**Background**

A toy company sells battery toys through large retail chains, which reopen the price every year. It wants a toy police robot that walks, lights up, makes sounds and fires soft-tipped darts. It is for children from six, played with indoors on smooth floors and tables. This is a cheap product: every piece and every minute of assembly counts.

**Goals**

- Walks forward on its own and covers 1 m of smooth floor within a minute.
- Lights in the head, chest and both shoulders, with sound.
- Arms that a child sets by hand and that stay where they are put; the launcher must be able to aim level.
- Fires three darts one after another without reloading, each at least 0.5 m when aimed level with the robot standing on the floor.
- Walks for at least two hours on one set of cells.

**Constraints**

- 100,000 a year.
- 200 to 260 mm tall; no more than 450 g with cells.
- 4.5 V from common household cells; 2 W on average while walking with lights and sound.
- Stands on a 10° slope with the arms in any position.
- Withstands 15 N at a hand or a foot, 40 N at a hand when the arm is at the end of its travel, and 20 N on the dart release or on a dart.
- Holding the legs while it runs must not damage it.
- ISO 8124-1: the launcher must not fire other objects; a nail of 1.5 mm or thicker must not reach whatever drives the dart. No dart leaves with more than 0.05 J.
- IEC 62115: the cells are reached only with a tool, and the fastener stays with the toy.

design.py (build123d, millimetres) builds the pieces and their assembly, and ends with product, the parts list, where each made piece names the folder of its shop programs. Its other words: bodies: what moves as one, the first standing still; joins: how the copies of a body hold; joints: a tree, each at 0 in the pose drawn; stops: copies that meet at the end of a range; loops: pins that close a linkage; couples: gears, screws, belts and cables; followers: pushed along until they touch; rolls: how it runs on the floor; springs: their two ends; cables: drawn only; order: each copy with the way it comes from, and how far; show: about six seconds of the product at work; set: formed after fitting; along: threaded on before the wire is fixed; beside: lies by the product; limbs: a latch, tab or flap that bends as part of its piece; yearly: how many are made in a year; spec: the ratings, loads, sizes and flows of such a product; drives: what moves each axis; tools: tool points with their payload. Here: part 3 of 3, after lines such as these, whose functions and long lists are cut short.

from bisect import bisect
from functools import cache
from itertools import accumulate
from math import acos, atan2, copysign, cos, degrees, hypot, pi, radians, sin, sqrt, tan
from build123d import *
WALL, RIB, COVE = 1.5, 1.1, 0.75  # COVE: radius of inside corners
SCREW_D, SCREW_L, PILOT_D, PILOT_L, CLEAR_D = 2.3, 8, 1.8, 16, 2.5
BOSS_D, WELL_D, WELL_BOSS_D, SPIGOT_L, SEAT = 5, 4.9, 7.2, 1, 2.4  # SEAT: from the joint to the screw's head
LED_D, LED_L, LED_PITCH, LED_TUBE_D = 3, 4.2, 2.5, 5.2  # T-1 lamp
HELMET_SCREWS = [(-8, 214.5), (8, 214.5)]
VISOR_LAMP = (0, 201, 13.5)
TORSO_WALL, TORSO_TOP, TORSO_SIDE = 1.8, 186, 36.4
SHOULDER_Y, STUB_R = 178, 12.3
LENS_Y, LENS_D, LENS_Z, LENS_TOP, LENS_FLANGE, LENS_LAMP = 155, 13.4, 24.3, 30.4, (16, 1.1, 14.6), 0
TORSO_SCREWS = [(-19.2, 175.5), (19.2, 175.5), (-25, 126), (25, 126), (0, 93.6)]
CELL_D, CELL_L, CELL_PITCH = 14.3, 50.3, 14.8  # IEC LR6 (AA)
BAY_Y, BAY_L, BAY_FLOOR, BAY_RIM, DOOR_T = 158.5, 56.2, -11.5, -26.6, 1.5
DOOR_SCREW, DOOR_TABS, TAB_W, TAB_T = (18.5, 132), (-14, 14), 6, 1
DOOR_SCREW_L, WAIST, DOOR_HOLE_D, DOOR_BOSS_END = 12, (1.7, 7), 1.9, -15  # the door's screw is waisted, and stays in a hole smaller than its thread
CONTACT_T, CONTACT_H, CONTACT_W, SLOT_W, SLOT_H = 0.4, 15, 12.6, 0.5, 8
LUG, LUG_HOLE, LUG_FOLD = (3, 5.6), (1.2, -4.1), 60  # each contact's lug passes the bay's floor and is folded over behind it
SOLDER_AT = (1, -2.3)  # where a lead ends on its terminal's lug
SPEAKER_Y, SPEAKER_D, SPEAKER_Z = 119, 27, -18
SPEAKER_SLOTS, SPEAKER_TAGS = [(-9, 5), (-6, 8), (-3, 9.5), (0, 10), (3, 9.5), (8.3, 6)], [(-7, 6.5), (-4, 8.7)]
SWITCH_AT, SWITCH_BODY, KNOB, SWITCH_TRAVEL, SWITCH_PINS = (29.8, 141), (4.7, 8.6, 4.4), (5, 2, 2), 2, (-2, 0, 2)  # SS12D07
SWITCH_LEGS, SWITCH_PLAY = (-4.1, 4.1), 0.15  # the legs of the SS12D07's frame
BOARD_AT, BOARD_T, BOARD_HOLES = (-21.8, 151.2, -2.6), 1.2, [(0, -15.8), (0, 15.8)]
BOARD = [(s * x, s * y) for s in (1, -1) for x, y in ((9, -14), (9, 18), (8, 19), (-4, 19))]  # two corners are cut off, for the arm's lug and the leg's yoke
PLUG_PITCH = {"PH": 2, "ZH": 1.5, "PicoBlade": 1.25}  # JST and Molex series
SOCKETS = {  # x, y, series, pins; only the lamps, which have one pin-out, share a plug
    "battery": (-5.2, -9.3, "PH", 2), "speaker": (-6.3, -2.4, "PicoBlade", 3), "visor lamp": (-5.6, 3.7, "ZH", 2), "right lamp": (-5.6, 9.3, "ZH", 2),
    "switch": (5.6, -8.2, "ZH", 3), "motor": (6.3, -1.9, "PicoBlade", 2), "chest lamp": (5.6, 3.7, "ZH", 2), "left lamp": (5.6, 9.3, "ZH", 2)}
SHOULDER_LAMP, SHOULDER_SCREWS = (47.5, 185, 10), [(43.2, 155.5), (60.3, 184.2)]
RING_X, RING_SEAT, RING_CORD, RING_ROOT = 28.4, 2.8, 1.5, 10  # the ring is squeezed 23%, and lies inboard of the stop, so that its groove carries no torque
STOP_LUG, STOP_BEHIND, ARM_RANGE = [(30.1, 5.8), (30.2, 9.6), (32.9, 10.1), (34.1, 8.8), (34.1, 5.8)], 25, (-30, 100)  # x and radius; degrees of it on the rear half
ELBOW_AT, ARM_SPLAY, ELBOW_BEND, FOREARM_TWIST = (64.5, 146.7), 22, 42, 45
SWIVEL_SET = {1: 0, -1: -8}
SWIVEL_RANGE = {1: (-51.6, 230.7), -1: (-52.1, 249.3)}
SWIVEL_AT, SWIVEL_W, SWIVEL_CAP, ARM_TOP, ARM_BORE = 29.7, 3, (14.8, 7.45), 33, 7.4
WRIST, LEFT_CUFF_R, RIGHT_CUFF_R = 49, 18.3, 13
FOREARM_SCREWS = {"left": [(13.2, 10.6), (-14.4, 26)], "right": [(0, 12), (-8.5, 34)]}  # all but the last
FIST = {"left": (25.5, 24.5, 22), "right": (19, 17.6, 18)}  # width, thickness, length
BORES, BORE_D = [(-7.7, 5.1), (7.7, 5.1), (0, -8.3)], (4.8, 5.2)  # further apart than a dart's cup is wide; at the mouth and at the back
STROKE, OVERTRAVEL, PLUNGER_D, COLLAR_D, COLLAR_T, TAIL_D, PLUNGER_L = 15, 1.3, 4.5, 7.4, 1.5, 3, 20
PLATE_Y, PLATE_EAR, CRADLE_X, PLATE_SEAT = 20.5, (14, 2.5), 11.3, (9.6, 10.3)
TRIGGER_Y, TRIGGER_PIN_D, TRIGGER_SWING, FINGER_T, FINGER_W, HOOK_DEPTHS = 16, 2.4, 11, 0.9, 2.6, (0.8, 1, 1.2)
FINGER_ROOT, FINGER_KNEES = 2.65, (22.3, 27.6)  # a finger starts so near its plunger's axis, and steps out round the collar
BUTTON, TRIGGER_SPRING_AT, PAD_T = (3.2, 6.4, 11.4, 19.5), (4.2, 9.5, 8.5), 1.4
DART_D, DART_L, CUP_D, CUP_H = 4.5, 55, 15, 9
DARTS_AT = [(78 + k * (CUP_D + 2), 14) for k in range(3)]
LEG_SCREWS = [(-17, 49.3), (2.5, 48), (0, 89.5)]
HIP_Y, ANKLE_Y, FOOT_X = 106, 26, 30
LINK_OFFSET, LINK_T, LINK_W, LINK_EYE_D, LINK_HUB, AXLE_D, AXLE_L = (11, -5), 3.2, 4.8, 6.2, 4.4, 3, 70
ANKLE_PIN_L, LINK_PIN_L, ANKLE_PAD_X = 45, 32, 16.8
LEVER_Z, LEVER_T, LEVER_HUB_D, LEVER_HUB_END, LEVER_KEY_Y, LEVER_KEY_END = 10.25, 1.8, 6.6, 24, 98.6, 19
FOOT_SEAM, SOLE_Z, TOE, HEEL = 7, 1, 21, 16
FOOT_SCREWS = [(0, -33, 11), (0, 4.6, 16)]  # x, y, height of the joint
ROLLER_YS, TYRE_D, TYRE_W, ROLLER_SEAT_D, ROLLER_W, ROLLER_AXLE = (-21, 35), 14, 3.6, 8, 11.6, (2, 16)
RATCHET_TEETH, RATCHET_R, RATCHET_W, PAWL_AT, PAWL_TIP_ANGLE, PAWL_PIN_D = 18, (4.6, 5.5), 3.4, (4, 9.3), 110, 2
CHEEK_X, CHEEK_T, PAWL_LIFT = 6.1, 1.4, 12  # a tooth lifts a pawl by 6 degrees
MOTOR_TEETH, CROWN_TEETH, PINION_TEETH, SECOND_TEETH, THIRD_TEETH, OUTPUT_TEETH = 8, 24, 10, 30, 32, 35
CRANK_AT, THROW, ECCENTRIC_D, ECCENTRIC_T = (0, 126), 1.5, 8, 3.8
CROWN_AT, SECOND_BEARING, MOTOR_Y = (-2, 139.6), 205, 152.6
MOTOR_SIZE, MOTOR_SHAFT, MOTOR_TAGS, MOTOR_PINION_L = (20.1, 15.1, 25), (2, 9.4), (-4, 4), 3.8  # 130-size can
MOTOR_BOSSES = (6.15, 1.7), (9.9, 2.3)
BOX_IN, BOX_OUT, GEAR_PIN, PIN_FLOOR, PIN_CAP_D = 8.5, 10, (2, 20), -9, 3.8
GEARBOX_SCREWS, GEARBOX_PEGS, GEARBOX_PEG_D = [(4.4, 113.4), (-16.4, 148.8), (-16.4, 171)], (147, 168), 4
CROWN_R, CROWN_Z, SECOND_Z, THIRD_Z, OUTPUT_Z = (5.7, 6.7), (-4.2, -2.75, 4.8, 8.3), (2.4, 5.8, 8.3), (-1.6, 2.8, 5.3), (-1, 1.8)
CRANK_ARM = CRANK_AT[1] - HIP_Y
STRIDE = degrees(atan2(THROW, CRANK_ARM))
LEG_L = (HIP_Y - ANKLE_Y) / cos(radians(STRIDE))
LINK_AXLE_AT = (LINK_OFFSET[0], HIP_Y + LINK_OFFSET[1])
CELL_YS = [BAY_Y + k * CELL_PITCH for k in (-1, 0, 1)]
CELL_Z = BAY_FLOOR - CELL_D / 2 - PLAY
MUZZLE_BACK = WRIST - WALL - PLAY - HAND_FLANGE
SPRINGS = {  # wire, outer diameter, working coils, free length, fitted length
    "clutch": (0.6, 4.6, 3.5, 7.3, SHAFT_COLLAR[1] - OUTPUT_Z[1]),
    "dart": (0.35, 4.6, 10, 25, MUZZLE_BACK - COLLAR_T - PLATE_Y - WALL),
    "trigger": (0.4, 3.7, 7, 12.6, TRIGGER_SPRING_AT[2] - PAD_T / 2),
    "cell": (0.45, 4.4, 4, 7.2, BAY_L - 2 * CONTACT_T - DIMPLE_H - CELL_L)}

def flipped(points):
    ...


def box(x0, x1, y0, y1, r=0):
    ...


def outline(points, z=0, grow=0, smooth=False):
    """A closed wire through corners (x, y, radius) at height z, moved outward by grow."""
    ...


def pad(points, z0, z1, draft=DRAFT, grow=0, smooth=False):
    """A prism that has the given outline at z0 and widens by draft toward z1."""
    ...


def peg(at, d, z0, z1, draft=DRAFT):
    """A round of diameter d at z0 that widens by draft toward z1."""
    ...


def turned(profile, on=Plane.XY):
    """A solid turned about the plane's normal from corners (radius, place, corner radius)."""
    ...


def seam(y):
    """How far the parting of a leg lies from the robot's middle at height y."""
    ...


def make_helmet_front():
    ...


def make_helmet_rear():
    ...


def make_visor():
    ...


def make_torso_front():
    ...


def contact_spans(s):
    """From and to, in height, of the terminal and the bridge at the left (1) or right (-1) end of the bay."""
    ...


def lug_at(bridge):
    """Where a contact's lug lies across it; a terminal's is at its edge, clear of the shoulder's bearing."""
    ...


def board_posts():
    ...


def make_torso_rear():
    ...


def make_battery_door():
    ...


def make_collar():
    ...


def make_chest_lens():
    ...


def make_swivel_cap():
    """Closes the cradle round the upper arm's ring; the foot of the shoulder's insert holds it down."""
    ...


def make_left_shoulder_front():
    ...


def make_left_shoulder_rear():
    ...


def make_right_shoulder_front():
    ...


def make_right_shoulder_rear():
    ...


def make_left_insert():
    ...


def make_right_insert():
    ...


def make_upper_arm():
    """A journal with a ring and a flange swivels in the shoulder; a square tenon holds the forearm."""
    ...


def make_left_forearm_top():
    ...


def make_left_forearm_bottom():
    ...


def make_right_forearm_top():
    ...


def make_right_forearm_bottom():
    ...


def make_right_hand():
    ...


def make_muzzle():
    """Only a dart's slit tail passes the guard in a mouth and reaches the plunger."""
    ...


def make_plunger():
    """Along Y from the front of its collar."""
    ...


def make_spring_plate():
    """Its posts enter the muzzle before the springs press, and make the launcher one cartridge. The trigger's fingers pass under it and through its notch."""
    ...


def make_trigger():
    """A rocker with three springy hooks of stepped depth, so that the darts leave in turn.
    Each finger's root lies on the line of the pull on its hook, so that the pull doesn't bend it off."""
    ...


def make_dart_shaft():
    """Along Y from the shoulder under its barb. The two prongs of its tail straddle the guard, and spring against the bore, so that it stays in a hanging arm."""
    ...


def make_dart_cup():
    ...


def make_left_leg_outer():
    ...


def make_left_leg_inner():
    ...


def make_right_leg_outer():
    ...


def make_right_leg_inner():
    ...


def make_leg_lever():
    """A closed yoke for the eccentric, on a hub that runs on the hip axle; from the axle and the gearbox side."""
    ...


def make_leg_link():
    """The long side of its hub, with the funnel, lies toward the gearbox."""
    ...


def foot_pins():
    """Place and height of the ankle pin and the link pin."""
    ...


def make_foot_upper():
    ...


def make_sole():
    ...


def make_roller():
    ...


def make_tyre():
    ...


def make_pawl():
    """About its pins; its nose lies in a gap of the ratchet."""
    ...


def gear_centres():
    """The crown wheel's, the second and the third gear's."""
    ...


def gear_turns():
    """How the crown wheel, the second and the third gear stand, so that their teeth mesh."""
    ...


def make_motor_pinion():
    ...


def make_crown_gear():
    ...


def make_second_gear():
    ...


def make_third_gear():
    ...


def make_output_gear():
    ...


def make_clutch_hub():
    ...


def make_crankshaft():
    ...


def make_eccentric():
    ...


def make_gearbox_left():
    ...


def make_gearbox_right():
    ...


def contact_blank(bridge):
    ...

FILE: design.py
def lug_fold():
    """The line about which a lug is folded, the length that the fold takes, and where that puts the lug's end."""
    y, z, used = -WALL - 0.05, 2 * CONTACT_T, radians(LUG_FOLD) * 1.5 * CONTACT_T
    return Axis((0, y, z), (-1, 0, 0)), used, Pos(0, y, z) * Rot(-LUG_FOLD, 0, 0) * Pos(0, used - y, -z)


def contact(bridge):
    """As set: its lug is folded over behind the bay's floor, and keeps it in its slot."""
    flat, (line, used, place), x = contact_blank(bridge), lug_fold(), lug_at(bridge)
    y = line.position.Y
    with BuildPart() as plate:
        add(flat & pad(box(-20, 20, y, 20), -1, 2, 0))
        add(Solid.revolve(Plane.XZ.offset(-y) * Face(outline(box(x - LUG[0] / 2, x + LUG[0] / 2, 0, CONTACT_T))), LUG_FOLD, line))
        add(place * (flat & pad(box(-20, 20, -20, y - used), -1, 2, 0)))
    return plate.part


def make_bridge_contact():
    return contact(True)


def make_terminal_contact():
    return contact(False)


def make_board():
    with BuildPart() as board:
        with BuildSketch():
            Polygon(*BOARD, align=None)
            with Locations(BOARD_HOLES):
                Circle(CLEAR_D / 2, mode=Mode.SUBTRACT)
        extrude(amount=BOARD_T)
    return board.part


def coil(name):
    """A compression spring at its fitted length."""
    wire, outer, _, _, fitted = SPRINGS[name]
    with BuildPart() as spring:
        with BuildSketch():
            Circle(outer / 2)
            Circle(outer / 2 - wire, mode=Mode.SUBTRACT)
        extrude(amount=fitted)
    return spring.part


def make_clutch_spring():
    return coil("clutch")


def make_dart_spring():
    return coil("dart")


def make_trigger_spring():
    return coil("trigger")


def make_cell_spring():
    return coil("cell")


# ---- Bought parts
def pan_screw(shank):
    with BuildPart() as screw:
        add(turned([*shank, (2.2, 0), (2.2, 1.1), (1.45, 1.9), (0, 1.9)]))
        add([pad(box(-a, a, -b, b), 0.9, 2, 0) for a, b in ((1.1, 0.25), (0.25, 1.1))], mode=Mode.SUBTRACT)
    return screw.part


def make_screw():
    r = SCREW_D / 2
    return pan_screw([(0, -SCREW_L), (0.23, -SCREW_L), (r, 1.84 - SCREW_L), (r, 0)])


def make_door_screw():
    """Blunt, and waisted for so long that its thread comes free of the boss before it meets the door."""
    r, waist, long = SCREW_D / 2, WAIST[0] / 2, WAIST[1]
    return pan_screw([(0, -DOOR_SCREW_L), (waist, -DOOR_SCREW_L), (r, 0.4 - DOOR_SCREW_L), (r, -long), (waist, -long), (waist, 0)])


def pin(d, length):
    """A parallel pin with chamfered ends."""
    r, c = d / 2, d / 10
    return turned([(0, 0), (r - c, 0), (r, c), (r, length - c), (r - c, length), (0, length)])


def make_cell():
    r = CELL_D / 2
    return turned([(0, 0), (r - 0.4, 0), (r, 0.5), (r, CELL_L - 1.7), (r - 0.4, CELL_L - 1.2), (2.55, CELL_L - 1.2), (2.55, CELL_L), (0, CELL_L)])


def make_lamp():
    with BuildPart() as lamp:
        add(turned([(0, 0), (1.9, 0), (1.9, 1), (LED_D / 2, 1), (LED_D / 2, 1 + LED_L - 0.04, 1.45), (0, 1 + LED_L - 0.04)]))
        with Locations((-LED_PITCH / 2, 0, -2), (LED_PITCH / 2, 0, -2)):
            Box(0.5, 0.5, 4)
    return lamp.part


def make_motor():
    """The can, from its front face, with two solder tags on a flat side."""
    w, t, length = MOTOR_SIZE
    with BuildPart() as motor:
        with BuildSketch():
            Circle(w / 2)
            Rectangle(w, t, mode=Mode.INTERSECT)
        extrude(amount=-length)
        add([peg((0, 0), d, z, z + s * h, 0) for (d, h), z, s in zip(MOTOR_BOSSES, (0, -length), (1, -1))])
        with Locations([(x, -t / 2 - 1.75, 2.2 - length) for x in MOTOR_TAGS]):
            Box(1.6, 3.5, 0.4)
        add(peg((0, 0), MOTOR_SHAFT[0] + 0.06, 2, -length, 0), mode=Mode.SUBTRACT)
    return motor.part


def make_motor_shaft():
    return peg((0, 0), MOTOR_SHAFT[0], 0.1 - MOTOR_SIZE[2], MOTOR_SHAFT[1], 0)


def make_speaker():
    r = SPEAKER_D / 2
    with BuildPart() as speaker:
        add(turned([(0, 1), (r - 3, 0.3), (r - 1.5, 0.3), (r - 1.5, 0), (r, 0), (r, 1.6), (r - 2, 1.6), (7, 3), (6, 3), (6, 5.4), (0, 5.4)]))
        with Locations([(*p, 2.3) for p in SPEAKER_TAGS]):
            Box(2, 2, 1.4)
    return speaker.part


def make_switch():
    w, h, t = SWITCH_BODY
    with BuildPart() as switch:
        Box(w, h, t)
        with Locations((w / 2, 0, 0)):
            Box(4, KNOB[1] + SWITCH_TRAVEL, KNOB[2] + 0.1, mode=Mode.SUBTRACT)
        with Locations([(-w / 2 - 1.75, y, 0) for y in SWITCH_PINS]):
            Box(3.5, 0.5, 0.6)
        with Locations([(-w / 2 - 1.5, y, 0) for y in SWITCH_LEGS]):
            Box(3, 0.3, 1.2)
    return switch.part


def make_switch_knob():
    with BuildPart() as knob:
        Box(KNOB[0] + 1.95, *KNOB[1:], align=(Align.MIN, Align.CENTER, Align.CENTER))
    return knob.part


def make_friction_ring():
    return Solid.make_torus((RING_ROOT + RING_CORD) / 2, RING_CORD / 2)


# ---- Where things lie; s is 1 on the robot's left and -1 on its right
UPRIGHT, SIDEWAYS, OVER = Plane.XZ.location, Plane.YZ.location, Rot(180, 0, 0)
SIDES = {"Left": 1, "Right": -1}
IN_WRIST = Plane((0, MUZZLE_BACK, 0), x_dir=(1, 0, 0), z_dir=(0, 1, 0)).location
MOTOR_PLACE = SIDEWAYS * Pos(CROWN_AT[0], MOTOR_Y)
LAMPS = [VISOR_LAMP, (0, LENS_Y, LENS_Z + LENS_LAMP), SHOULDER_LAMP, *flipped([SHOULDER_LAMP])]


def elbow_place(s):
    return UPRIGHT * Pos(s * ELBOW_AT[0], ELBOW_AT[1]) * Rot(0, 0, s * ARM_SPLAY)


def swivel_place(s):
    return elbow_place(s) * Rot(0, s * SWIVEL_SET[s], 0)


def forearm_place(s):
    return swivel_place(s) * Rot(180 - ELBOW_BEND, 0, 0) * Rot(0, 180 - s * FOREARM_TWIST, 0)


def leg_place(s):
    return SIDEWAYS * Pos(0, HIP_Y) * Rot(0, 0, s * STRIDE) * Pos(0, -HIP_Y)


def outward(s):
    return Rot(0, 90 - 90 * s, 0)


def foot_place(s):
    return Pos(s * FOOT_X, s * LEG_L * sin(radians(STRIDE)))


def bay_end(s, y):
    return UPRIGHT * Plane((s * BAY_L / 2, y, BAY_FLOOR), x_dir=(0, s, 0), z_dir=(-s, 0, 0)).location


RINGS = [Pos(s * RING_X, 0, SHOULDER_Y) * SIDEWAYS for s in (1, -1)] + [elbow_place(s) * Pos(0, SWIVEL_AT) * Rot(90, 0, 0) for s in (1, -1)]
ROLLERS = [foot_place(s) * SIDEWAYS * Pos(y, FOOT_SEAM) for s in (1, -1) for y in ROLLER_YS]
MINUS_ENDS = [bay_end(s, y) * Pos(0, BAY_FLOOR - CELL_Z, CONTACT_T) for s, y in zip((1, -1, 1), CELL_YS)]
SCREWS = {
    "gearbox": [SIDEWAYS * Pos(*p, SEAT) for p in GEARBOX_SCREWS],
    "torso": [UPRIGHT * Pos(*p, -SEAT) * OVER for p in TORSO_SCREWS],
    "helmet": [UPRIGHT * Pos(*p, -SEAT) * OVER for p in HELMET_SCREWS],
    "board": [UPRIGHT * Pos(*p, BOARD_AT[2] + BOARD_T) for p in board_posts()]}
for name, s in SIDES.items():
    SCREWS[f"{name} shoulder"] = [UPRIGHT * Pos(s * x, y, -SEAT) * OVER for x, y in SHOULDER_SCREWS]
    SCREWS[f"{name} forearm"] = [forearm_place(s) * Pos(*p, -SEAT) * OVER for p in FOREARM_SCREWS[name.lower()]]
    SCREWS[f"{name} lever"] = [leg_place(s) * outward(s) * Pos(0, LEVER_KEY_Y, LEVER_KEY_END + SEAT - SPIGOT_L)]
    SCREWS[f"{name} leg"] = [leg_place(s) * Pos(x, y, s * (seam(y) - SEAT)) * outward(-s) for x, y in LEG_SCREWS]
    SCREWS[f"{name} foot"] = [foot_place(s) * Pos(x, y, z - SEAT) * OVER for x, y, z in FOOT_SCREWS]

if __name__ == "__main__":
    screw, lamp, cell, ring, swivel_cap = make_screw(), make_lamp(), make_cell(), make_friction_ring(), make_swivel_cap()
    upper_arm, plunger, dart_spring, dart_shaft, dart_cup = make_upper_arm(), make_plunger(), make_dart_spring(), make_dart_shaft(), make_dart_cup()
    lever, link, foot_upper, sole, roller, tyre, pawl = make_leg_lever(), make_leg_link(), make_foot_upper(), make_sole(), make_roller(), make_tyre(), make_pawl()
    eccentric, bridge, terminal, cell_spring = make_eccentric(), make_bridge_contact(), make_terminal_contact(), make_cell_spring()
    gear_pin, axle, ankle_pin, link_pin, roller_axle = pin(*GEAR_PIN), pin(AXLE_D, AXLE_L), pin(AXLE_D, ANKLE_PIN_L), pin(AXLE_D, LINK_PIN_L), pin(*ROLLER_AXLE)
    crank, forearm, turns = SIDEWAYS * Pos(*CRANK_AT), forearm_place(1), gear_turns()
    crown, second, third = (SIDEWAYS * Pos(*p) * Rot(0, 0, a) for p, a in zip(gear_centres(), turns))
    pinion_turn = 90 - 180 / MOTOR_TEETH + (turns[0] - 90) * CROWN_TEETH / MOTOR_TEETH
    assembly = Compound(children=[
        UPRIGHT * make_torso_rear(),  # Torso rear-1
        UPRIGHT * make_torso_front(),  # Torso front-1
        UPRIGHT * make_collar(),  # Collar-1
        UPRIGHT * Pos(0, LENS_Y, LENS_Z) * make_chest_lens(),  # Chest lens-1
        UPRIGHT * make_battery_door(),  # Battery door-1
        UPRIGHT * make_helmet_front(),  # Helmet front-1
        UPRIGHT * make_helmet_rear(),  # Helmet rear-1
        UPRIGHT * make_visor(),  # Visor-1
        UPRIGHT * make_left_shoulder_front(),  # Left shoulder front-1
        UPRIGHT * make_left_shoulder_rear(),  # Left shoulder rear-1

        UPRIGHT * make_left_insert(),  # Left insert-1
        UPRIGHT * make_right_shoulder_front(),  # Right shoulder front-1
        UPRIGHT * make_right_shoulder_rear(),  # Right shoulder rear-1
        UPRIGHT * make_right_insert(),  # Right insert-1
        *[place * ring for place in RINGS],  # Friction ring
        *[elbow_place(s) * Pos(0, SWIVEL_AT - 0.05) * Rot(90, 0, 0) * swivel_cap for s in (1, -1)],  # Swivel cap
        *[swivel_place(s) * Rot(0, -90, 0) * upper_arm for s in (1, -1)],  # Upper arm
        forearm * make_left_forearm_top(),  # Left forearm top-1
        forearm * make_left_forearm_bottom(),  # Left forearm bottom-1
        forearm * IN_WRIST * make_muzzle(),  # Muzzle-1
        forearm * IN_WRIST * Pos(0, 0, PLATE_Y - MUZZLE_BACK) * make_spring_plate(),  # Spring plate-1
        *[forearm * Pos(x, MUZZLE_BACK, -y) * plunger for x, y in BORES],  # Plunger
        *[forearm * IN_WRIST * Pos(*p, PLATE_Y + WALL - MUZZLE_BACK) * dart_spring for p in BORES],  # Dart spring
        forearm * make_trigger(),  # Trigger-1
        forearm * Pos(*TRIGGER_SPRING_AT[:2], PAD_T / 2) * make_trigger_spring(),  # Trigger spring-1
        forearm_place(-1) * make_right_forearm_top(),  # Right forearm top-1
        forearm_place(-1) * make_right_forearm_bottom(),  # Right forearm bottom-1
        forearm_place(-1) * IN_WRIST * make_right_hand(),  # Right hand-1
        *[Pos(*p) * dart_cup for p in DARTS_AT],  # Dart cup
        *[Pos(*p, CUP_H) * Rot(90, 0, 0) * dart_shaft for p in DARTS_AT],  # Dart shaft
        leg_place(1) * make_left_leg_outer(),  # Left leg outer-1
        leg_place(1) * make_left_leg_inner(),  # Left leg inner-1
        leg_place(-1) * make_right_leg_outer(),  # Right leg outer-1
        leg_place(-1) * make_right_leg_inner(),  # Right leg inner-1
        *[leg_place(s) * outward(s) * Pos(0, HIP_Y, LEVER_Z) * lever for s in (1, -1)],  # Leg lever
        *[SIDEWAYS * Pos(*LINK_AXLE_AT, s * FOOT_X) * Rot(0, 0, s * STRIDE) * outward(s) * link for s in (1, -1)],  # Leg link
        *[foot_place(s) * foot_upper for s in (1, -1)],  # Foot upper
        *[foot_place(s) * sole for s in (1, -1)],  # Sole
        *[foot_place(s) * SIDEWAYS * Pos(*foot_pins()[0], -ANKLE_PIN_L / 2) * ankle_pin for s in (1, -1)],  # Ankle pin
        *[foot_place(s) * SIDEWAYS * Pos(*foot_pins()[1], -LINK_PIN_L / 2) * link_pin for s in (1, -1)],  # Link pin
        *[place * roller for place in ROLLERS],  # Roller
        *[place * Pos(0, 0, -ROLLER_AXLE[1] / 2) * roller_axle for place in ROLLERS],  # Roller axle
        *[place * Pos(0, 0, s * (RATCHET_W + TYRE_W) / 2) * tyre for place in ROLLERS for s in (1, -1)],  # Tyre
        *[place * Pos(*PAWL_AT) * pawl for place in ROLLERS],  # Pawl
        SIDEWAYS * make_gearbox_right(),  # Gearbox right-1
        SIDEWAYS * make_gearbox_left(),  # Gearbox left-1
        MOTOR_PLACE * Rot(90, 0, 0) * make_motor(),  # Motor-1
        MOTOR_PLACE * Rot(90, 0, 0) * make_motor_shaft(),  # Motor shaft-1
        MOTOR_PLACE * Pos(0, 1 - MOTOR_SHAFT[1]) * Rot(-90, 0, 0) * Rot(0, 0, pinion_turn) * make_motor_pinion(),  # Motor pinion-1
        crown * make_crown_gear(),  # Crown gear-1
        second * make_second_gear(),  # Second gear-1
        third * make_third_gear(),  # Third gear-1
        *[place * Pos(0, 0, PIN_FLOOR) * gear_pin for place in (crown, second, third)],  # Gear pin
        crank * make_output_gear(),  # Output gear-1
        crank * make_clutch_hub(),  # Clutch hub-1
        crank * Pos(0, 0, OUTPUT_Z[1]) * make_clutch_spring(),  # Clutch spring-1
        crank * make_crankshaft(),  # Crankshaft-1
        *[crank * outward(s) * Pos(0, 0, LEVER_Z) * eccentric for s in (1, -1)],  # Eccentric
        *[SIDEWAYS * Pos(*p, -AXLE_L / 2) * axle for p in ((0, HIP_Y), LINK_AXLE_AT)],  # Hip axle
        *[bay_end(s, sum(contact_spans(s)[0]) / 2) * terminal for s in (-1, 1)],  # Terminal contact
        *[bay_end(s, sum(contact_spans(s)[1]) / 2) * bridge for s in (1, -1)],  # Bridge contact
        *[place * cell_spring for place in MINUS_ENDS],  # Cell spring
        *[place * Pos(0, 0, SPRINGS["cell"][4]) * cell for place in MINUS_ENDS],  # Cell
        UPRIGHT * Pos(*BOARD_AT) * make_board(),  # Board-1
        UPRIGHT * Pos(0, SPEAKER_Y, SPEAKER_Z) * make_speaker(),  # Speaker-1
        UPRIGHT * Pos(*SWITCH_AT) * make_switch(),  # Switch-1
        UPRIGHT * Pos(SWITCH_AT[0] + SWITCH_BODY[0] / 2 - 1.95, SWITCH_AT[1] - SWITCH_TRAVEL / 2) * make_switch_knob(),  # Switch knob-1
        *[UPRIGHT * Pos(x, y, z - 1) * lamp for x, y, z in LAMPS],  # Lamp
        UPRIGHT * Pos(*DOOR_SCREW, BAY_RIM - DOOR_T) * OVER * make_door_screw(),  # Door screw-1
        *[place * screw for places in SCREWS.values() for place in places],  # Screw
    ])


# ---- The product
X, Y, Z = Vector(1, 0, 0), Vector(0, 1, 0), Vector(0, 0, 1)
LAUNCHER = Plane(forearm_place(1))
WHITE, BLACK, SMOKED, NATURAL = "#f2f0f4 plastic", "#18171c plastic", "#14121c plastic", "#ece8dc plastic"
MADE = {
    ("ABS", WHITE): ["Torso rear", "Torso front", "Battery door", "Helmet front", "Helmet rear", "Foot upper", "Sole",
                     *(f"{s} {p}" for s in SIDES for p in ("shoulder front", "shoulder rear", "forearm top", "forearm bottom", "leg outer", "leg inner"))],
    ("ABS", "#4cc41c plastic"): ["Collar"],
    ("ABS", "#9a9ea4 plastic"): ["Upper arm"],
    ("ABS", BLACK): ["Muzzle", "Right hand", "Spring plate", "Swivel cap"],
    ("PC", SMOKED): ["Visor", "Chest lens", "Left insert", "Right insert"],
    ("acetal (POM)", NATURAL): ["Trigger", "Leg lever", "Leg link", "Roller", "Crown gear", "Third gear", "Clutch hub", "Gearbox left", "Gearbox right"],
    ("PA6", NATURAL): ["Plunger", "Pawl", "Motor pinion", "Second gear", "Output gear", "Eccentric"],
    ("TPE", "black rubber"): ["Tyre"],
    ("TPU", "#d42a18 plastic"): ["Dart cup"],
    ("PC", "clear"): ["Dart shaft"],
    ("cold-heading steel C10C", "steel"): ["Crankshaft"],
    ("stainless steel 304", "stainless steel"): ["Clutch spring", "Dart spring", "Trigger spring"],
    ("spring steel", "nickel"): ["Cell spring"],
    ("brass C260", "nickel"): ["Terminal contact", "Bridge contact"],
    ("FR4", "green"): ["Board"]}
MOTOR_NAME, SWITCH_NAME = "brushed DC motor, 130 size, 4.5 V 1.2 W, knurled shaft", "slide switch SS12D07, 0.5 A 50 V"
BOUGHT = {
    "Screw": {"bought": f"TAPPING {SCREW_D}x{SCREW_L}"},
    # Driven through the door's hole once, it stays with the door, as IEC 62115 asks
    "Door screw": {"bought": f"captive tapping screw {SCREW_D} x {DOOR_SCREW_L}, pan head, waisted shank", "material": "steel", "finish": "zinc steel", "grams": 0.4,
                   "threads": [{"male": True, "d": SCREW_D, "pitch": -0.9, "from": [0, 0, -WAIST[1]], "to": [0, 0, -DOOR_SCREW_L]}]},
    "Gear pin": {"bought": "ISO2338 {}x{}".format(*GEAR_PIN)},
    # Three grooves raise the middle of this pin by 0.15, and key it in the roller; drawn plain
    "Roller axle": {"bought": "grooved pin ISO 8742, {} x {}".format(*ROLLER_AXLE), "material": "steel", "finish": "zinc steel", "grams": 0.4},
    "Hip axle": {"bought": f"hardened and ground dowel pin {AXLE_D} x {AXLE_L}", "material": "bearing steel 100Cr6", "finish": "steel", "grams": 3.9},
    "Ankle pin": {"bought": f"ISO2338 {AXLE_D}x{ANKLE_PIN_L}"},
    "Link pin": {"bought": f"ISO2338 {AXLE_D}x{LINK_PIN_L}"},
    "Friction ring": {"bought": f"ORING {RING_ROOT}x{RING_CORD}"},
    "Cell": {"bought": "CELL AA", "grams": 23},
    "Lamp": {"bought": f"LED {LED_D}"},  # white in visor and chest, red in the left shoulder, blue in the right; one piece for all
    "Motor": {"bought": MOTOR_NAME, "material": "steel", "finish": "zinc steel", "grams": 16},
    "Motor shaft": {"bought": MOTOR_NAME, "material": "steel", "finish": "steel", "grams": 0.8},
    "Speaker": {"bought": "loudspeaker 27 mm, 8 ohm 0.5 W", "material": "steel", "finish": "zinc steel", "grams": 6},
    "Switch": {"bought": SWITCH_NAME, "material": "steel", "finish": "nickel", "grams": 0.4},
    "Switch knob": {"bought": SWITCH_NAME, "material": "PA6", "finish": "#b3261c plastic", "grams": 0.1}}


def copies(piece, *numbers):
    return [f"{piece}-{n}" for n in numbers or (1,)]


def screws(where):
    first = sum(len(SCREWS[k]) for k in list(SCREWS)[:list(SCREWS).index(where)]) + 1
    return copies("Screw", *range(first, first + len(SCREWS[where])))


def spot(place, *at):
    return (place * Pos(*at)).position if at else place.position


def hinge(name, on, moves, at, axis=X, **more):
    return {"name": name, "type": "hinge", "on": on, "moves": moves, "at": at, "axis": axis, **more}


def put(what, way=None, travel=30, **more):
    return {"put": [what] if isinstance(what, str) else what, **({"from": way, "travel": travel} if way else {}), **more}


def group(name, *steps):
    return {"group": name, "steps": list(steps)}


bodies = {
    "torso": ["Torso rear-1"],
    # The output gear is loose on the shaft, and turns with it only until the clutch slips
    "crank": ["Crankshaft-1", "Output gear-1", "Clutch hub-1", "Clutch spring-1", *copies("Eccentric", 1, 2)],
    "third gear": ["Third gear-1"], "second gear": ["Second gear-1"], "crown gear": ["Crown gear-1"], "rotor": ["Motor shaft-1", "Motor pinion-1"],
    "switch knob": ["Switch knob-1"], "trigger": ["Trigger-1"]}
joints = [hinge("walk", "torso", "crank", (0, *CRANK_AT)), hinge("motor", "torso", "rotor", spot(MOTOR_PLACE), Z),
          *(hinge(f"{n} gear", "torso", f"{n} gear", (0, *p)) for n, p in zip(("crown", "second", "third"), gear_centres())),
          {"name": "switch", "type": "slide", "on": "torso", "moves": "switch knob", "at": spot(UPRIGHT, *SWITCH_AT), "axis": Z, "range": [0, SWITCH_TRAVEL], "holds_by": ["Switch knob-1", "Switch-1"]}]
# Pinion, hub and eccentrics are pressed on knurls. The plain pins are pressed lightly and shut in at both ends, by the gearbox or the legs.
# Lamps and speaker are set in hot-melt; the inserts are solvent-bonded.
joins = [["Motor pinion-1", "Motor shaft-1", "press"], ["Collar-1", "Torso front-1", "stake"], ["Speaker-1", "Torso rear-1", "glue"],
         ["Spring plate-1", "Muzzle-1", "press"], *([c, "Torso rear-1", "stake"] for c in copies("Bridge contact", 1, 2) + copies("Terminal contact", 1, 2)),
         *([c, "Crankshaft-1", "press"] for c in ("Clutch hub-1", *copies("Eccentric", 1, 2))),
         *([c, "Gearbox right-1", "press"] for c in copies("Gear pin", 1, 2, 3) + copies("Hip axle", 1, 2)),
         *([f"Lamp-{k}", f"{lens}-1", "glue"] for k, lens in enumerate(("Visor", "Chest lens", "Left insert", "Right insert"), 1)),
         *([f"Cell spring-{k}", plate, "solder"] for k, plate in enumerate(("Bridge contact-1", "Bridge contact-2", "Terminal contact-2"), 1)),
         *([f"Dart cup-{k}", f"Dart shaft-{k}", "snap"] for k in (1, 2, 3))]  # the cups are also solvent-bonded on their barbs
stops = [{"joint": "switch", "at": a, "between": ["Switch knob-1", "Switch-1"]} for a in (0, SWITCH_TRAVEL)]
loops, followers, limbs, springs, wheels, limb_steps = [], [], [], [], [], []

for n, (name, s) in enumerate(SIDES.items(), 1):
    side, out, top = name.lower(), X * s, Plane(forearm_place(s)).z_dir
    leg, foot, link, arm, fore = (f"{side} {b}" for b in ("leg", "foot", "link", "arm", "forearm"))
    hand = ["Muzzle-1", "Spring plate-1", "Trigger spring-1", *copies("Dart spring", 1, 2, 3)] if s > 0 else ["Right hand-1"]
    bodies[leg] = [f"{name} leg outer-1", f"{name} leg inner-1", f"Leg lever-{n}", *screws(f"{name} lever"), *screws(f"{name} leg")]
    bodies[foot] = [f"Foot upper-{n}", f"Sole-{n}", f"Ankle pin-{n}", f"Link pin-{n}", *screws(f"{name} foot")]
    bodies[link] = [f"Leg link-{n}"]
    bodies[arm] = [f"{name} {p}-1" for p in ("shoulder rear", "shoulder front", "insert")] + [f"Swivel cap-{n}", f"Friction ring-{n}", f"Lamp-{n + 2}", *screws(f"{name} shoulder")]
    bodies[fore] = [f"Upper arm-{n}", f"Friction ring-{n + 2}", f"{name} forearm top-1", f"{name} forearm bottom-1", *hand, *screws(f"{name} forearm")]
    swing = sorted((0, -2 * s * STRIDE))
    joints += [hinge(f"{side} hip", "torso", leg, (s * LEVER_HUB_END, 0, HIP_Y), range=swing),
               hinge(f"{side} ankle", leg, foot, spot(foot_place(s), 0, *foot_pins()[0]), range=[-a for a in swing[::-1]]),
               hinge(link, "torso", link, (s * FOOT_X, *LINK_AXLE_AT), range=swing),
               hinge(f"{side} shoulder", "torso", arm, (s * RING_X, 0, SHOULDER_Y), -X, range=ARM_RANGE, holds_by=[f"Friction ring-{n}", "Torso rear-1"]),
               hinge(f"{side} swivel", arm, fore, spot(RINGS[n + 1]), Plane(elbow_place(s)).y_dir * s, range=SWIVEL_RANGE[s], holds_by=[f"Friction ring-{n + 2}", f"{name} shoulder rear-1"])]
    loops += [{"between": [link, foot], "at": spot(foot_place(s), 0, *foot_pins()[1]), "axis": X},
              {"between": [leg, "crank"], "type": "slot", "at": (s * (LEVER_Z + LEVER_T / 2), CRANK_AT[0] - s * THROW, CRANK_AT[1]), "axis": X, "along": Plane(leg_place(s)).y_dir}]
    stops += [{"joint": f"{side} shoulder", "at": a, "between": [f"{name} shoulder {half}-1", "Torso rear-1"]} for a, half in zip(ARM_RANGE, ("rear", "front"))]
    stops += [{"joint": f"{side} swivel", "at": a, "between": [f"{name} forearm {half}-1", f"{name} leg outer-1"]} for a, half in zip(SWIVEL_RANGE[s], ("bottom", "top"))]
    joins += [[f"{name} insert-1", f"{name} shoulder front-1", "glue"], *([f"{p} pin-{n}", f"Foot upper-{n}", "press"] for p in ("Ankle", "Link"))]
    rollers = (2 * n - 1, 2 * n)
    for k, end in zip(rollers, ("toe", "heel")):
        roller, pawl, tyres = f"{side} {end} roller", f"{side} {end} pawl", copies("Tyre", 2 * k - 1, 2 * k)
        bodies[roller], bodies[pawl] = [f"Roller-{k}", f"Roller axle-{k}", *tyres], [f"Pawl-{k}"]
        joints += [hinge(roller, foot, roller, spot(ROLLERS[k - 1])), hinge(pawl, foot, pawl, spot(ROLLERS[k - 1], *PAWL_AT), range=[-PAWL_LIFT, 1])]
        stops.append({"joint": pawl, "at": -PAWL_LIFT, "between": [f"Pawl-{k}", f"Foot upper-{n}"]})
        followers.append({"joint": pawl, "between": [f"Pawl-{k}", f"Roller-{k}"], "toward": 1})
        joins += [[c, f"Roller-{k}", "press"] for c in (f"Roller axle-{k}", *tyres)]
        wheels.append([roller, *tyres])
        limb_steps.append(group(roller, put(f"Roller-{k}"), put(f"Roller axle-{k}", X, 16), put(tyres[0], X, 10), put(tyres[1], -X, 10)))
    # The trigger lies unloaded on its pins and its post, and its spring is pressed only as the top half closes
    inside = [put("Trigger-1", top), put("Trigger spring-1", top), put("@launcher", top)] if s > 0 else [put("Right hand-1", top)]
    limb_steps += [
        group(foot, put(f"Sole-{n}"), put([f"@{side} toe roller", f"@{side} heel roller"], Z), put(copies("Pawl", *rollers), Z), put(f"Foot upper-{n}", Z),
              put(screws(f"{name} foot"), -Z), put(f"Leg link-{n}", Z), put([f"Ankle pin-{n}", f"Link pin-{n}"], X, 50)),
        group(leg, put(f"{name} leg inner-1"), put(f"Leg lever-{n}", -out), put(screws(f"{name} lever"), out), put(f"@{foot}", out, 55),
              put(f"{name} leg outer-1", out), put(screws(f"{name} leg"), -out)),
        group(fore, put(f"{name} forearm bottom-1"), put(f"Upper arm-{n}", top), *inside, put(f"{name} forearm top-1", top), put(screws(f"{name} forearm"), -top),
              put(f"Friction ring-{n + 2}", in_place="opened")),
        group(f"{side} shoulder", put(f"{name} shoulder front-1"), put(f"{name} insert-1", Y), put(f"Lamp-{n + 2}", Y)),
        group(arm, put(f"{name} shoulder rear-1"), put(f"@{fore}", -Y), put(f"Swivel cap-{n}", -Y), put(f"@{side} shoulder", -Y, 25), put(screws(f"{name} shoulder"), Y),
              put(f"Friction ring-{n}", in_place="opened"))]

joints.append(hinge("trigger", "left forearm", "trigger", spot(forearm_place(1), 0, TRIGGER_Y), -LAUNCHER.x_dir, range=[0, TRIGGER_SWING]))
stops += [{"joint": "trigger", "at": a, "between": ["Trigger-1", "Left forearm bottom-1"]} for a in (0, TRIGGER_SWING)]
springs.append({"copy": "Trigger spring-1", "from": ["trigger", spot(forearm_place(1), *TRIGGER_SPRING_AT[:2], PAD_T / 2)], "to": ["left forearm", spot(forearm_place(1), *TRIGGER_SPRING_AT)]})
for k, bore in enumerate(BORES, 1):
    plunger, x, z = f"plunger {k}", bore[0], -bore[1]
    bodies[plunger] = [f"Plunger-{k}"]
    joints.append({"name": plunger, "type": "slide", "on": "left forearm", "moves": plunger, "at": spot(forearm_place(1), x, MUZZLE_BACK, z), "axis": -LAUNCHER.y_dir, "range": [0, STROKE + OVERTRAVEL]})
    stops += [{"joint": plunger, "at": a, "between": [f"Plunger-{k}", end]} for a, end in ((0, "Muzzle-1"), (STROKE + OVERTRAVEL, "Spring plate-1"))]
    springs.append({"copy": f"Dart spring-{k}", "from": ["left forearm", spot(forearm_place(1), x, PLATE_Y + WALL, z)], "to": [plunger, spot(forearm_place(1), x, MUZZLE_BACK - COLLAR_T, z)]})
    limbs.append({"name": f"hook {k}", "of": "Trigger-1", "box": [[x - 2, PLATE_Y - 0.5, z - COLLAR_D / 2 - 2], [x + 2, MUZZLE_BACK, z - TAIL_D / 2]],
                  "at": spot(forearm_place(1), x, PLATE_Y - 0.5, z - FINGER_ROOT - FINGER_T / 2), "axis": -LAUNCHER.x_dir, "range": [0, 9]})
    followers.append({"joint": f"hook {k}", "between": [f"hook {k}", f"Plunger-{k}"], "toward": -1})

order = [
    group("launcher", put("Muzzle-1"), put(copies("Plunger", 1, 2, 3), -LAUNCHER.y_dir), put(copies("Dart spring", 1, 2, 3), -LAUNCHER.y_dir), put("Spring plate-1", -LAUNCHER.y_dir)),
    *limb_steps,
    group("clutch", put("Crankshaft-1"), put("Clutch spring-1", -X), put("Output gear-1", -X), put("Clutch hub-1", -X)),
    group("motor", put(["Motor-1", "Motor shaft-1"]), put("Motor pinion-1", -Z, 12)),
    # Pins, teeth, clutch and eccentrics are greased as they go in. The legs go on with the crank at mid-stride, when the link axle meets the middle of their pockets
    group("chassis", put("Gearbox right-1"), put(copies("Gear pin", 1, 2, 3), X), put("Crown gear-1", X), put("@clutch", X), put("Third gear-1", X), put("Second gear-1", X),
          put("@motor", X), put("Gearbox left-1", X), put(screws("gearbox"), X), put("Eccentric-1", X, 10), put("Eccentric-2", -X, 10), put(copies("Hip axle", 1, 2), X, 70),
          put("@left leg", X, 35), put("@right leg", -X, 35)),
    group("head", put("Helmet front-1"), put("Visor-1", Y), put("Lamp-1", Y), put("Helmet rear-1", Y), put(screws("helmet"), Y)),
    group("chest", put("Torso front-1"), put("Chest lens-1", -Y), put("Collar-1", -Y), put("Lamp-2", Y)),
    *(group(f"contact {k}", put(plate), put(f"Cell spring-{k}", X * s, 8)) for k, (plate, s) in enumerate((("Bridge contact-1", -1), ("Bridge contact-2", 1), ("Terminal contact-2", -1)), 1)),
    *(group(f"dart {k}", put(f"Dart cup-{k}"), put(f"Dart shaft-{k}", Z, 10)) for k in (1, 2, 3)),
    put("Torso rear-1"), put(["@contact 1", "@contact 2", "@contact 3", "Terminal contact-1"], Y), put("Speaker-1", -Y), put(["Switch-1", "Switch knob-1"], -Y),
    put("Board-1", -Y), put(screws("board"), -Y), put("@chassis", -Y, 70), put(["@head", "@left arm", "@right arm"], -Y, 50), put("@chest", -Y, 60), put(screws("torso"), Y, 35),
    put(copies("Cell", 1, 2, 3), Y), put("Battery door-1", path=[[0, 0, -2], [0, 12, 0]]), put("Door screw-1", Y, 14), put(["@dart 1", "@dart 2", "@dart 3"], Z, 10)]


def socket_pin(socket, pole):
    """Where a socket's first (-1) or last (1) pin lies on the board; a middle pin stays empty."""
    x, y, series, pins = SOCKETS[socket]
    return x, y + pole * copysign(PLUG_PITCH[series] * (pins - 1) / 2, x)


def lead(socket, pole, colour, way, end, arm=None):
    """A 28 AWG lead from a pin of one of the board's sockets along points in the torso's axes; those beyond the shoulder move with the arm."""
    x, y = (a + b for a, b in zip(BOARD_AT, socket_pin(socket, pole)))
    points = [Vector(p) for p in ((x, y, BOARD_AT[2] + BOARD_T), (x, y, 4.5), *way, end)]
    ways = [(points[min(k + 1, len(points) - 1)] - p).normalized() + (p - points[max(k - 1, 0)]).normalized() if 0 < k < len(points) - 1 else points[k or 1] - points[(k or 1) - 1]
            for k, p in enumerate(points)]
    return {"d": 0.9, "finish": f"{colour} plastic",
            "through": [[arm if arm and abs(p.X) > TORSO_SIDE else "torso", spot(UPRIGHT, *p), spot(UPRIGHT, *w.normalized())] for p, w in zip(points, ways)]}


def pair(socket, colours, way, apart, ends, arm=None):
    return [lead(socket, pole, colour, [Vector(p) + Vector(apart) * pole / 2 for p in way], end, arm) for pole, colour, end in zip((-1, 1), colours, ends)]


def lamp_legs(k):
    x, y, z = LAMPS[k]
    return [(x + s * LED_PITCH / 2, y, z - 5) for s in (-1, 1)]


INTO_SHOULDER = [(24.2, 167.5, 7.5), (23.6, 173, 4.6), (24.2, 177, 1.6), (27.5, 178, 0), (32, 178, 0), (38, 178, 0), (42.5, 180.5, -2), (46.5, 184.5, 0.5)]
SOLDER_TAGS = {s: spot(UPRIGHT.inverse() * bay_end(s, sum(contact_spans(s)[0]) / 2) * lug_fold()[2], lug_at(False) + SOLDER_AT[0], SOLDER_AT[1], 0) for s in (1, -1)}
# One rail: three AA cells, 4.5 V, 0.42 A walking and about 0.52 A with the clutch slipping. Plus runs through a transistor that blocks reversed cells
# and the board's 0.75 A resettable fuse. The slide switch (0.5 A) feeds chip, lamps and speaker, 0.21 A at most, and the gate of the motor's
# transistor (5 A), so it cuts motor, sound and lamps together without carrying the motor's 0.3 A or its starting current; the motor's capacitor and diode
# are on the board. The chip drives the four lamps (10 mA each) through resistors, and the speaker through a transistor and 20 ohms: 0.21 W at most.
# The chest lamp's leads are 100 long, to be plugged in with the chest held 60 off; their slack is laid between the saddles into the left flank.
# Each pair of leads is soldered to its part and ends in a keyed plug on the board; battery, switch, motor, speaker and the lamps each have
# a series or pin count of their own. The plugs are not drawn
cables = [
    lead("battery", -1, "red", [(-28, 138, 8), (-28.6, 131.4, 3), (-28.4, 131.6, -3), (-26.5, 137, -6.8), (-26.4, 142, -8.8)], SOLDER_TAGS[-1]),
    lead("battery", 1, "black", [(-24, 148, 12), (-16, 156, 16), (-8, 158, 17.5), (8, 158, 17.5), (16, 160, 13.5), (21.5, 163, 5), (25, 166.5, -3.5)], SOLDER_TAGS[1]),
    *pair("switch", ("red", "red"), [(-15.5, 141.5, 14), (-12.6, 140.6, 20.4), (-8, 140.4, 22.8), (0, 140.4, 22.8), (8, 140.4, 22.8), (12.6, 140.6, 20.4), (16.5, 141, 14), (19.5, 141.5, 3.5)], (0, 1.2, 0),
          [(SWITCH_AT[0] - SWITCH_BODY[0] / 2 - 3.5, SWITCH_AT[1] + y, 0) for y in SWITCH_PINS[1:]]),
    *pair("motor", ("red", "black"), [(-18.5, 152, 8.5), (-20, 160, 8.5), (-16, 168, 5), (-14.5, 172, 2.5)], (1.1, 0, 0),
          [(-MOTOR_SIZE[1] / 2 - 3.5, MOTOR_Y + MOTOR_SIZE[2] - 2.2, -CROWN_AT[0] - x) for x in MOTOR_TAGS]),
    *pair("speaker", ("white", "white"), [(-24.5, 145, 9.5), (-21, 137, 9), (-18, 130, 2), (-16.5, 128, -7), (-12, 127, -12.6)], (0, 1.2, 0),
          [(x, SPEAKER_Y + y, SPEAKER_Z + 3) for x, y in SPEAKER_TAGS]),
    *pair("visor lamp", ("yellow", "black"), [(-25, 158, 11), (-19, 166, 12), (-13.5, 174.5, 9), (-11, 180.4, 5), (-4.5, 180.6, 1.5), (-0.6, 183, 0), (0, 189, 0), (0, 196, 1), (0, 200.5, 4.5)],
          (0.6, 0, 1), lamp_legs(0)),
    *pair("chest lamp", ("green", "black"), [(-15.3, 154, 11), (-10, 153.6, 15.4), (0, 153.4, 15.4), (10, 153.4, 15), (17, 153.4, 9), (23, 153.6, 4.5), (28.5, 154, 8.5), (25.5, 154.6, 15.5), (18, 155, 19.5),
                                             (10, 155, 18.6), (5, 155, 17.2)], (0, 1.2, 0), lamp_legs(1)),
    *pair("left lamp", ("blue", "black"), [(-15, 160.8, 12), (-8, 161, 17.5), (8, 161, 17.5), (18, 165, 13), *INTO_SHOULDER], (0, 0.8, 0.8), lamp_legs(2), "left arm"),
    *pair("right lamp", ("blue", "black"), [(-26.5, 163.5, 8.5), *flipped(INTO_SHOULDER)[::-1]], (0, 0.8, 0.8), lamp_legs(3), "right arm")]

product = {
    "name": "Space Police Robot 0820, walking toy",
    "yearly": 100000,
    "pieces": {**{name: {"folder": name.lower().replace(" ", "_"), "material": material, "finish": finish, **({"set": True} if name in ("Collar", "Bridge contact", "Terminal contact") else {})}
                  for (material, finish), names in MADE.items() for name in names}, **BOUGHT},
    "bodies": bodies,
    "joins": joins,
    "joints": joints,
    "stops": stops,
    "loops": loops,
    "couples": [
        {"follows": "third gear", "drive": "walk", "ratio": -OUTPUT_TEETH / PINION_TEETH, "between": ["Third gear-1", "Output gear-1"]},
        {"follows": "second gear", "drive": "third gear", "ratio": -THIRD_TEETH / PINION_TEETH, "between": ["Second gear-1", "Third gear-1"]},
        {"follows": "crown gear", "drive": "second gear", "ratio": -SECOND_TEETH / PINION_TEETH, "between": ["Crown gear-1", "Second gear-1"]},
        {"follows": "motor", "drive": "crown gear", "ratio": CROWN_TEETH / MOTOR_TEETH, "between": ["Motor pinion-1", "Crown gear-1"]}],
    "followers": followers,
    "limbs": limbs,
    "springs": springs,
    # 0.6 mN m at 8,000 rpm through 100.8 to 1 and four meshes of 88% each; the peak is where the clutch slips
    "drives": [{"joint": "walk", "by": ["Motor-1", "Motor shaft-1"], "rated": 0.036, "peak": 0.05, "speed": 480}],
    "tools": [{"on": "Muzzle-1", "at": spot(forearm_place(1), 0, WRIST + FIST["left"][2]), "payload_kg": 0.004}],
    "rolls": {"along": -Y, "wheels": wheels},
    "beside": copies("Dart cup", 1, 2, 3) + copies("Dart shaft", 1, 2, 3),
    "cables": cables,
    "order": order,
    "show": [
        {"move": {"switch": SWITCH_TRAVEL}, "seconds": 0.3},
        {"light": True, "move": {"walk": 1440, "roll": 16 * THROW * LEG_L / CRANK_ARM}, "seconds": 3, "steady": True},
        {"move": {"left shoulder": 50, "right shoulder": 80, "left swivel": -20, "right swivel": 50}, "seconds": 1},
        {"move": {f"plunger {k}": STROKE for k in (1, 2, 3)}, "seconds": 0.5},
        {"move": {"trigger": TRIGGER_SWING}, "seconds": 0.3},
        {"move": {f"plunger {k}": 0 for k in (1, 2, 3)}, "seconds": 0.2},
        {"move": {"trigger": 0, "left shoulder": 0, "right shoulder": 0, "left swivel": 0, "right swivel": 0}, "seconds": 1}],
    "spec": {"size": [None, None, 230], "grams": 375, "volts": 4.5, "watts": 2}}
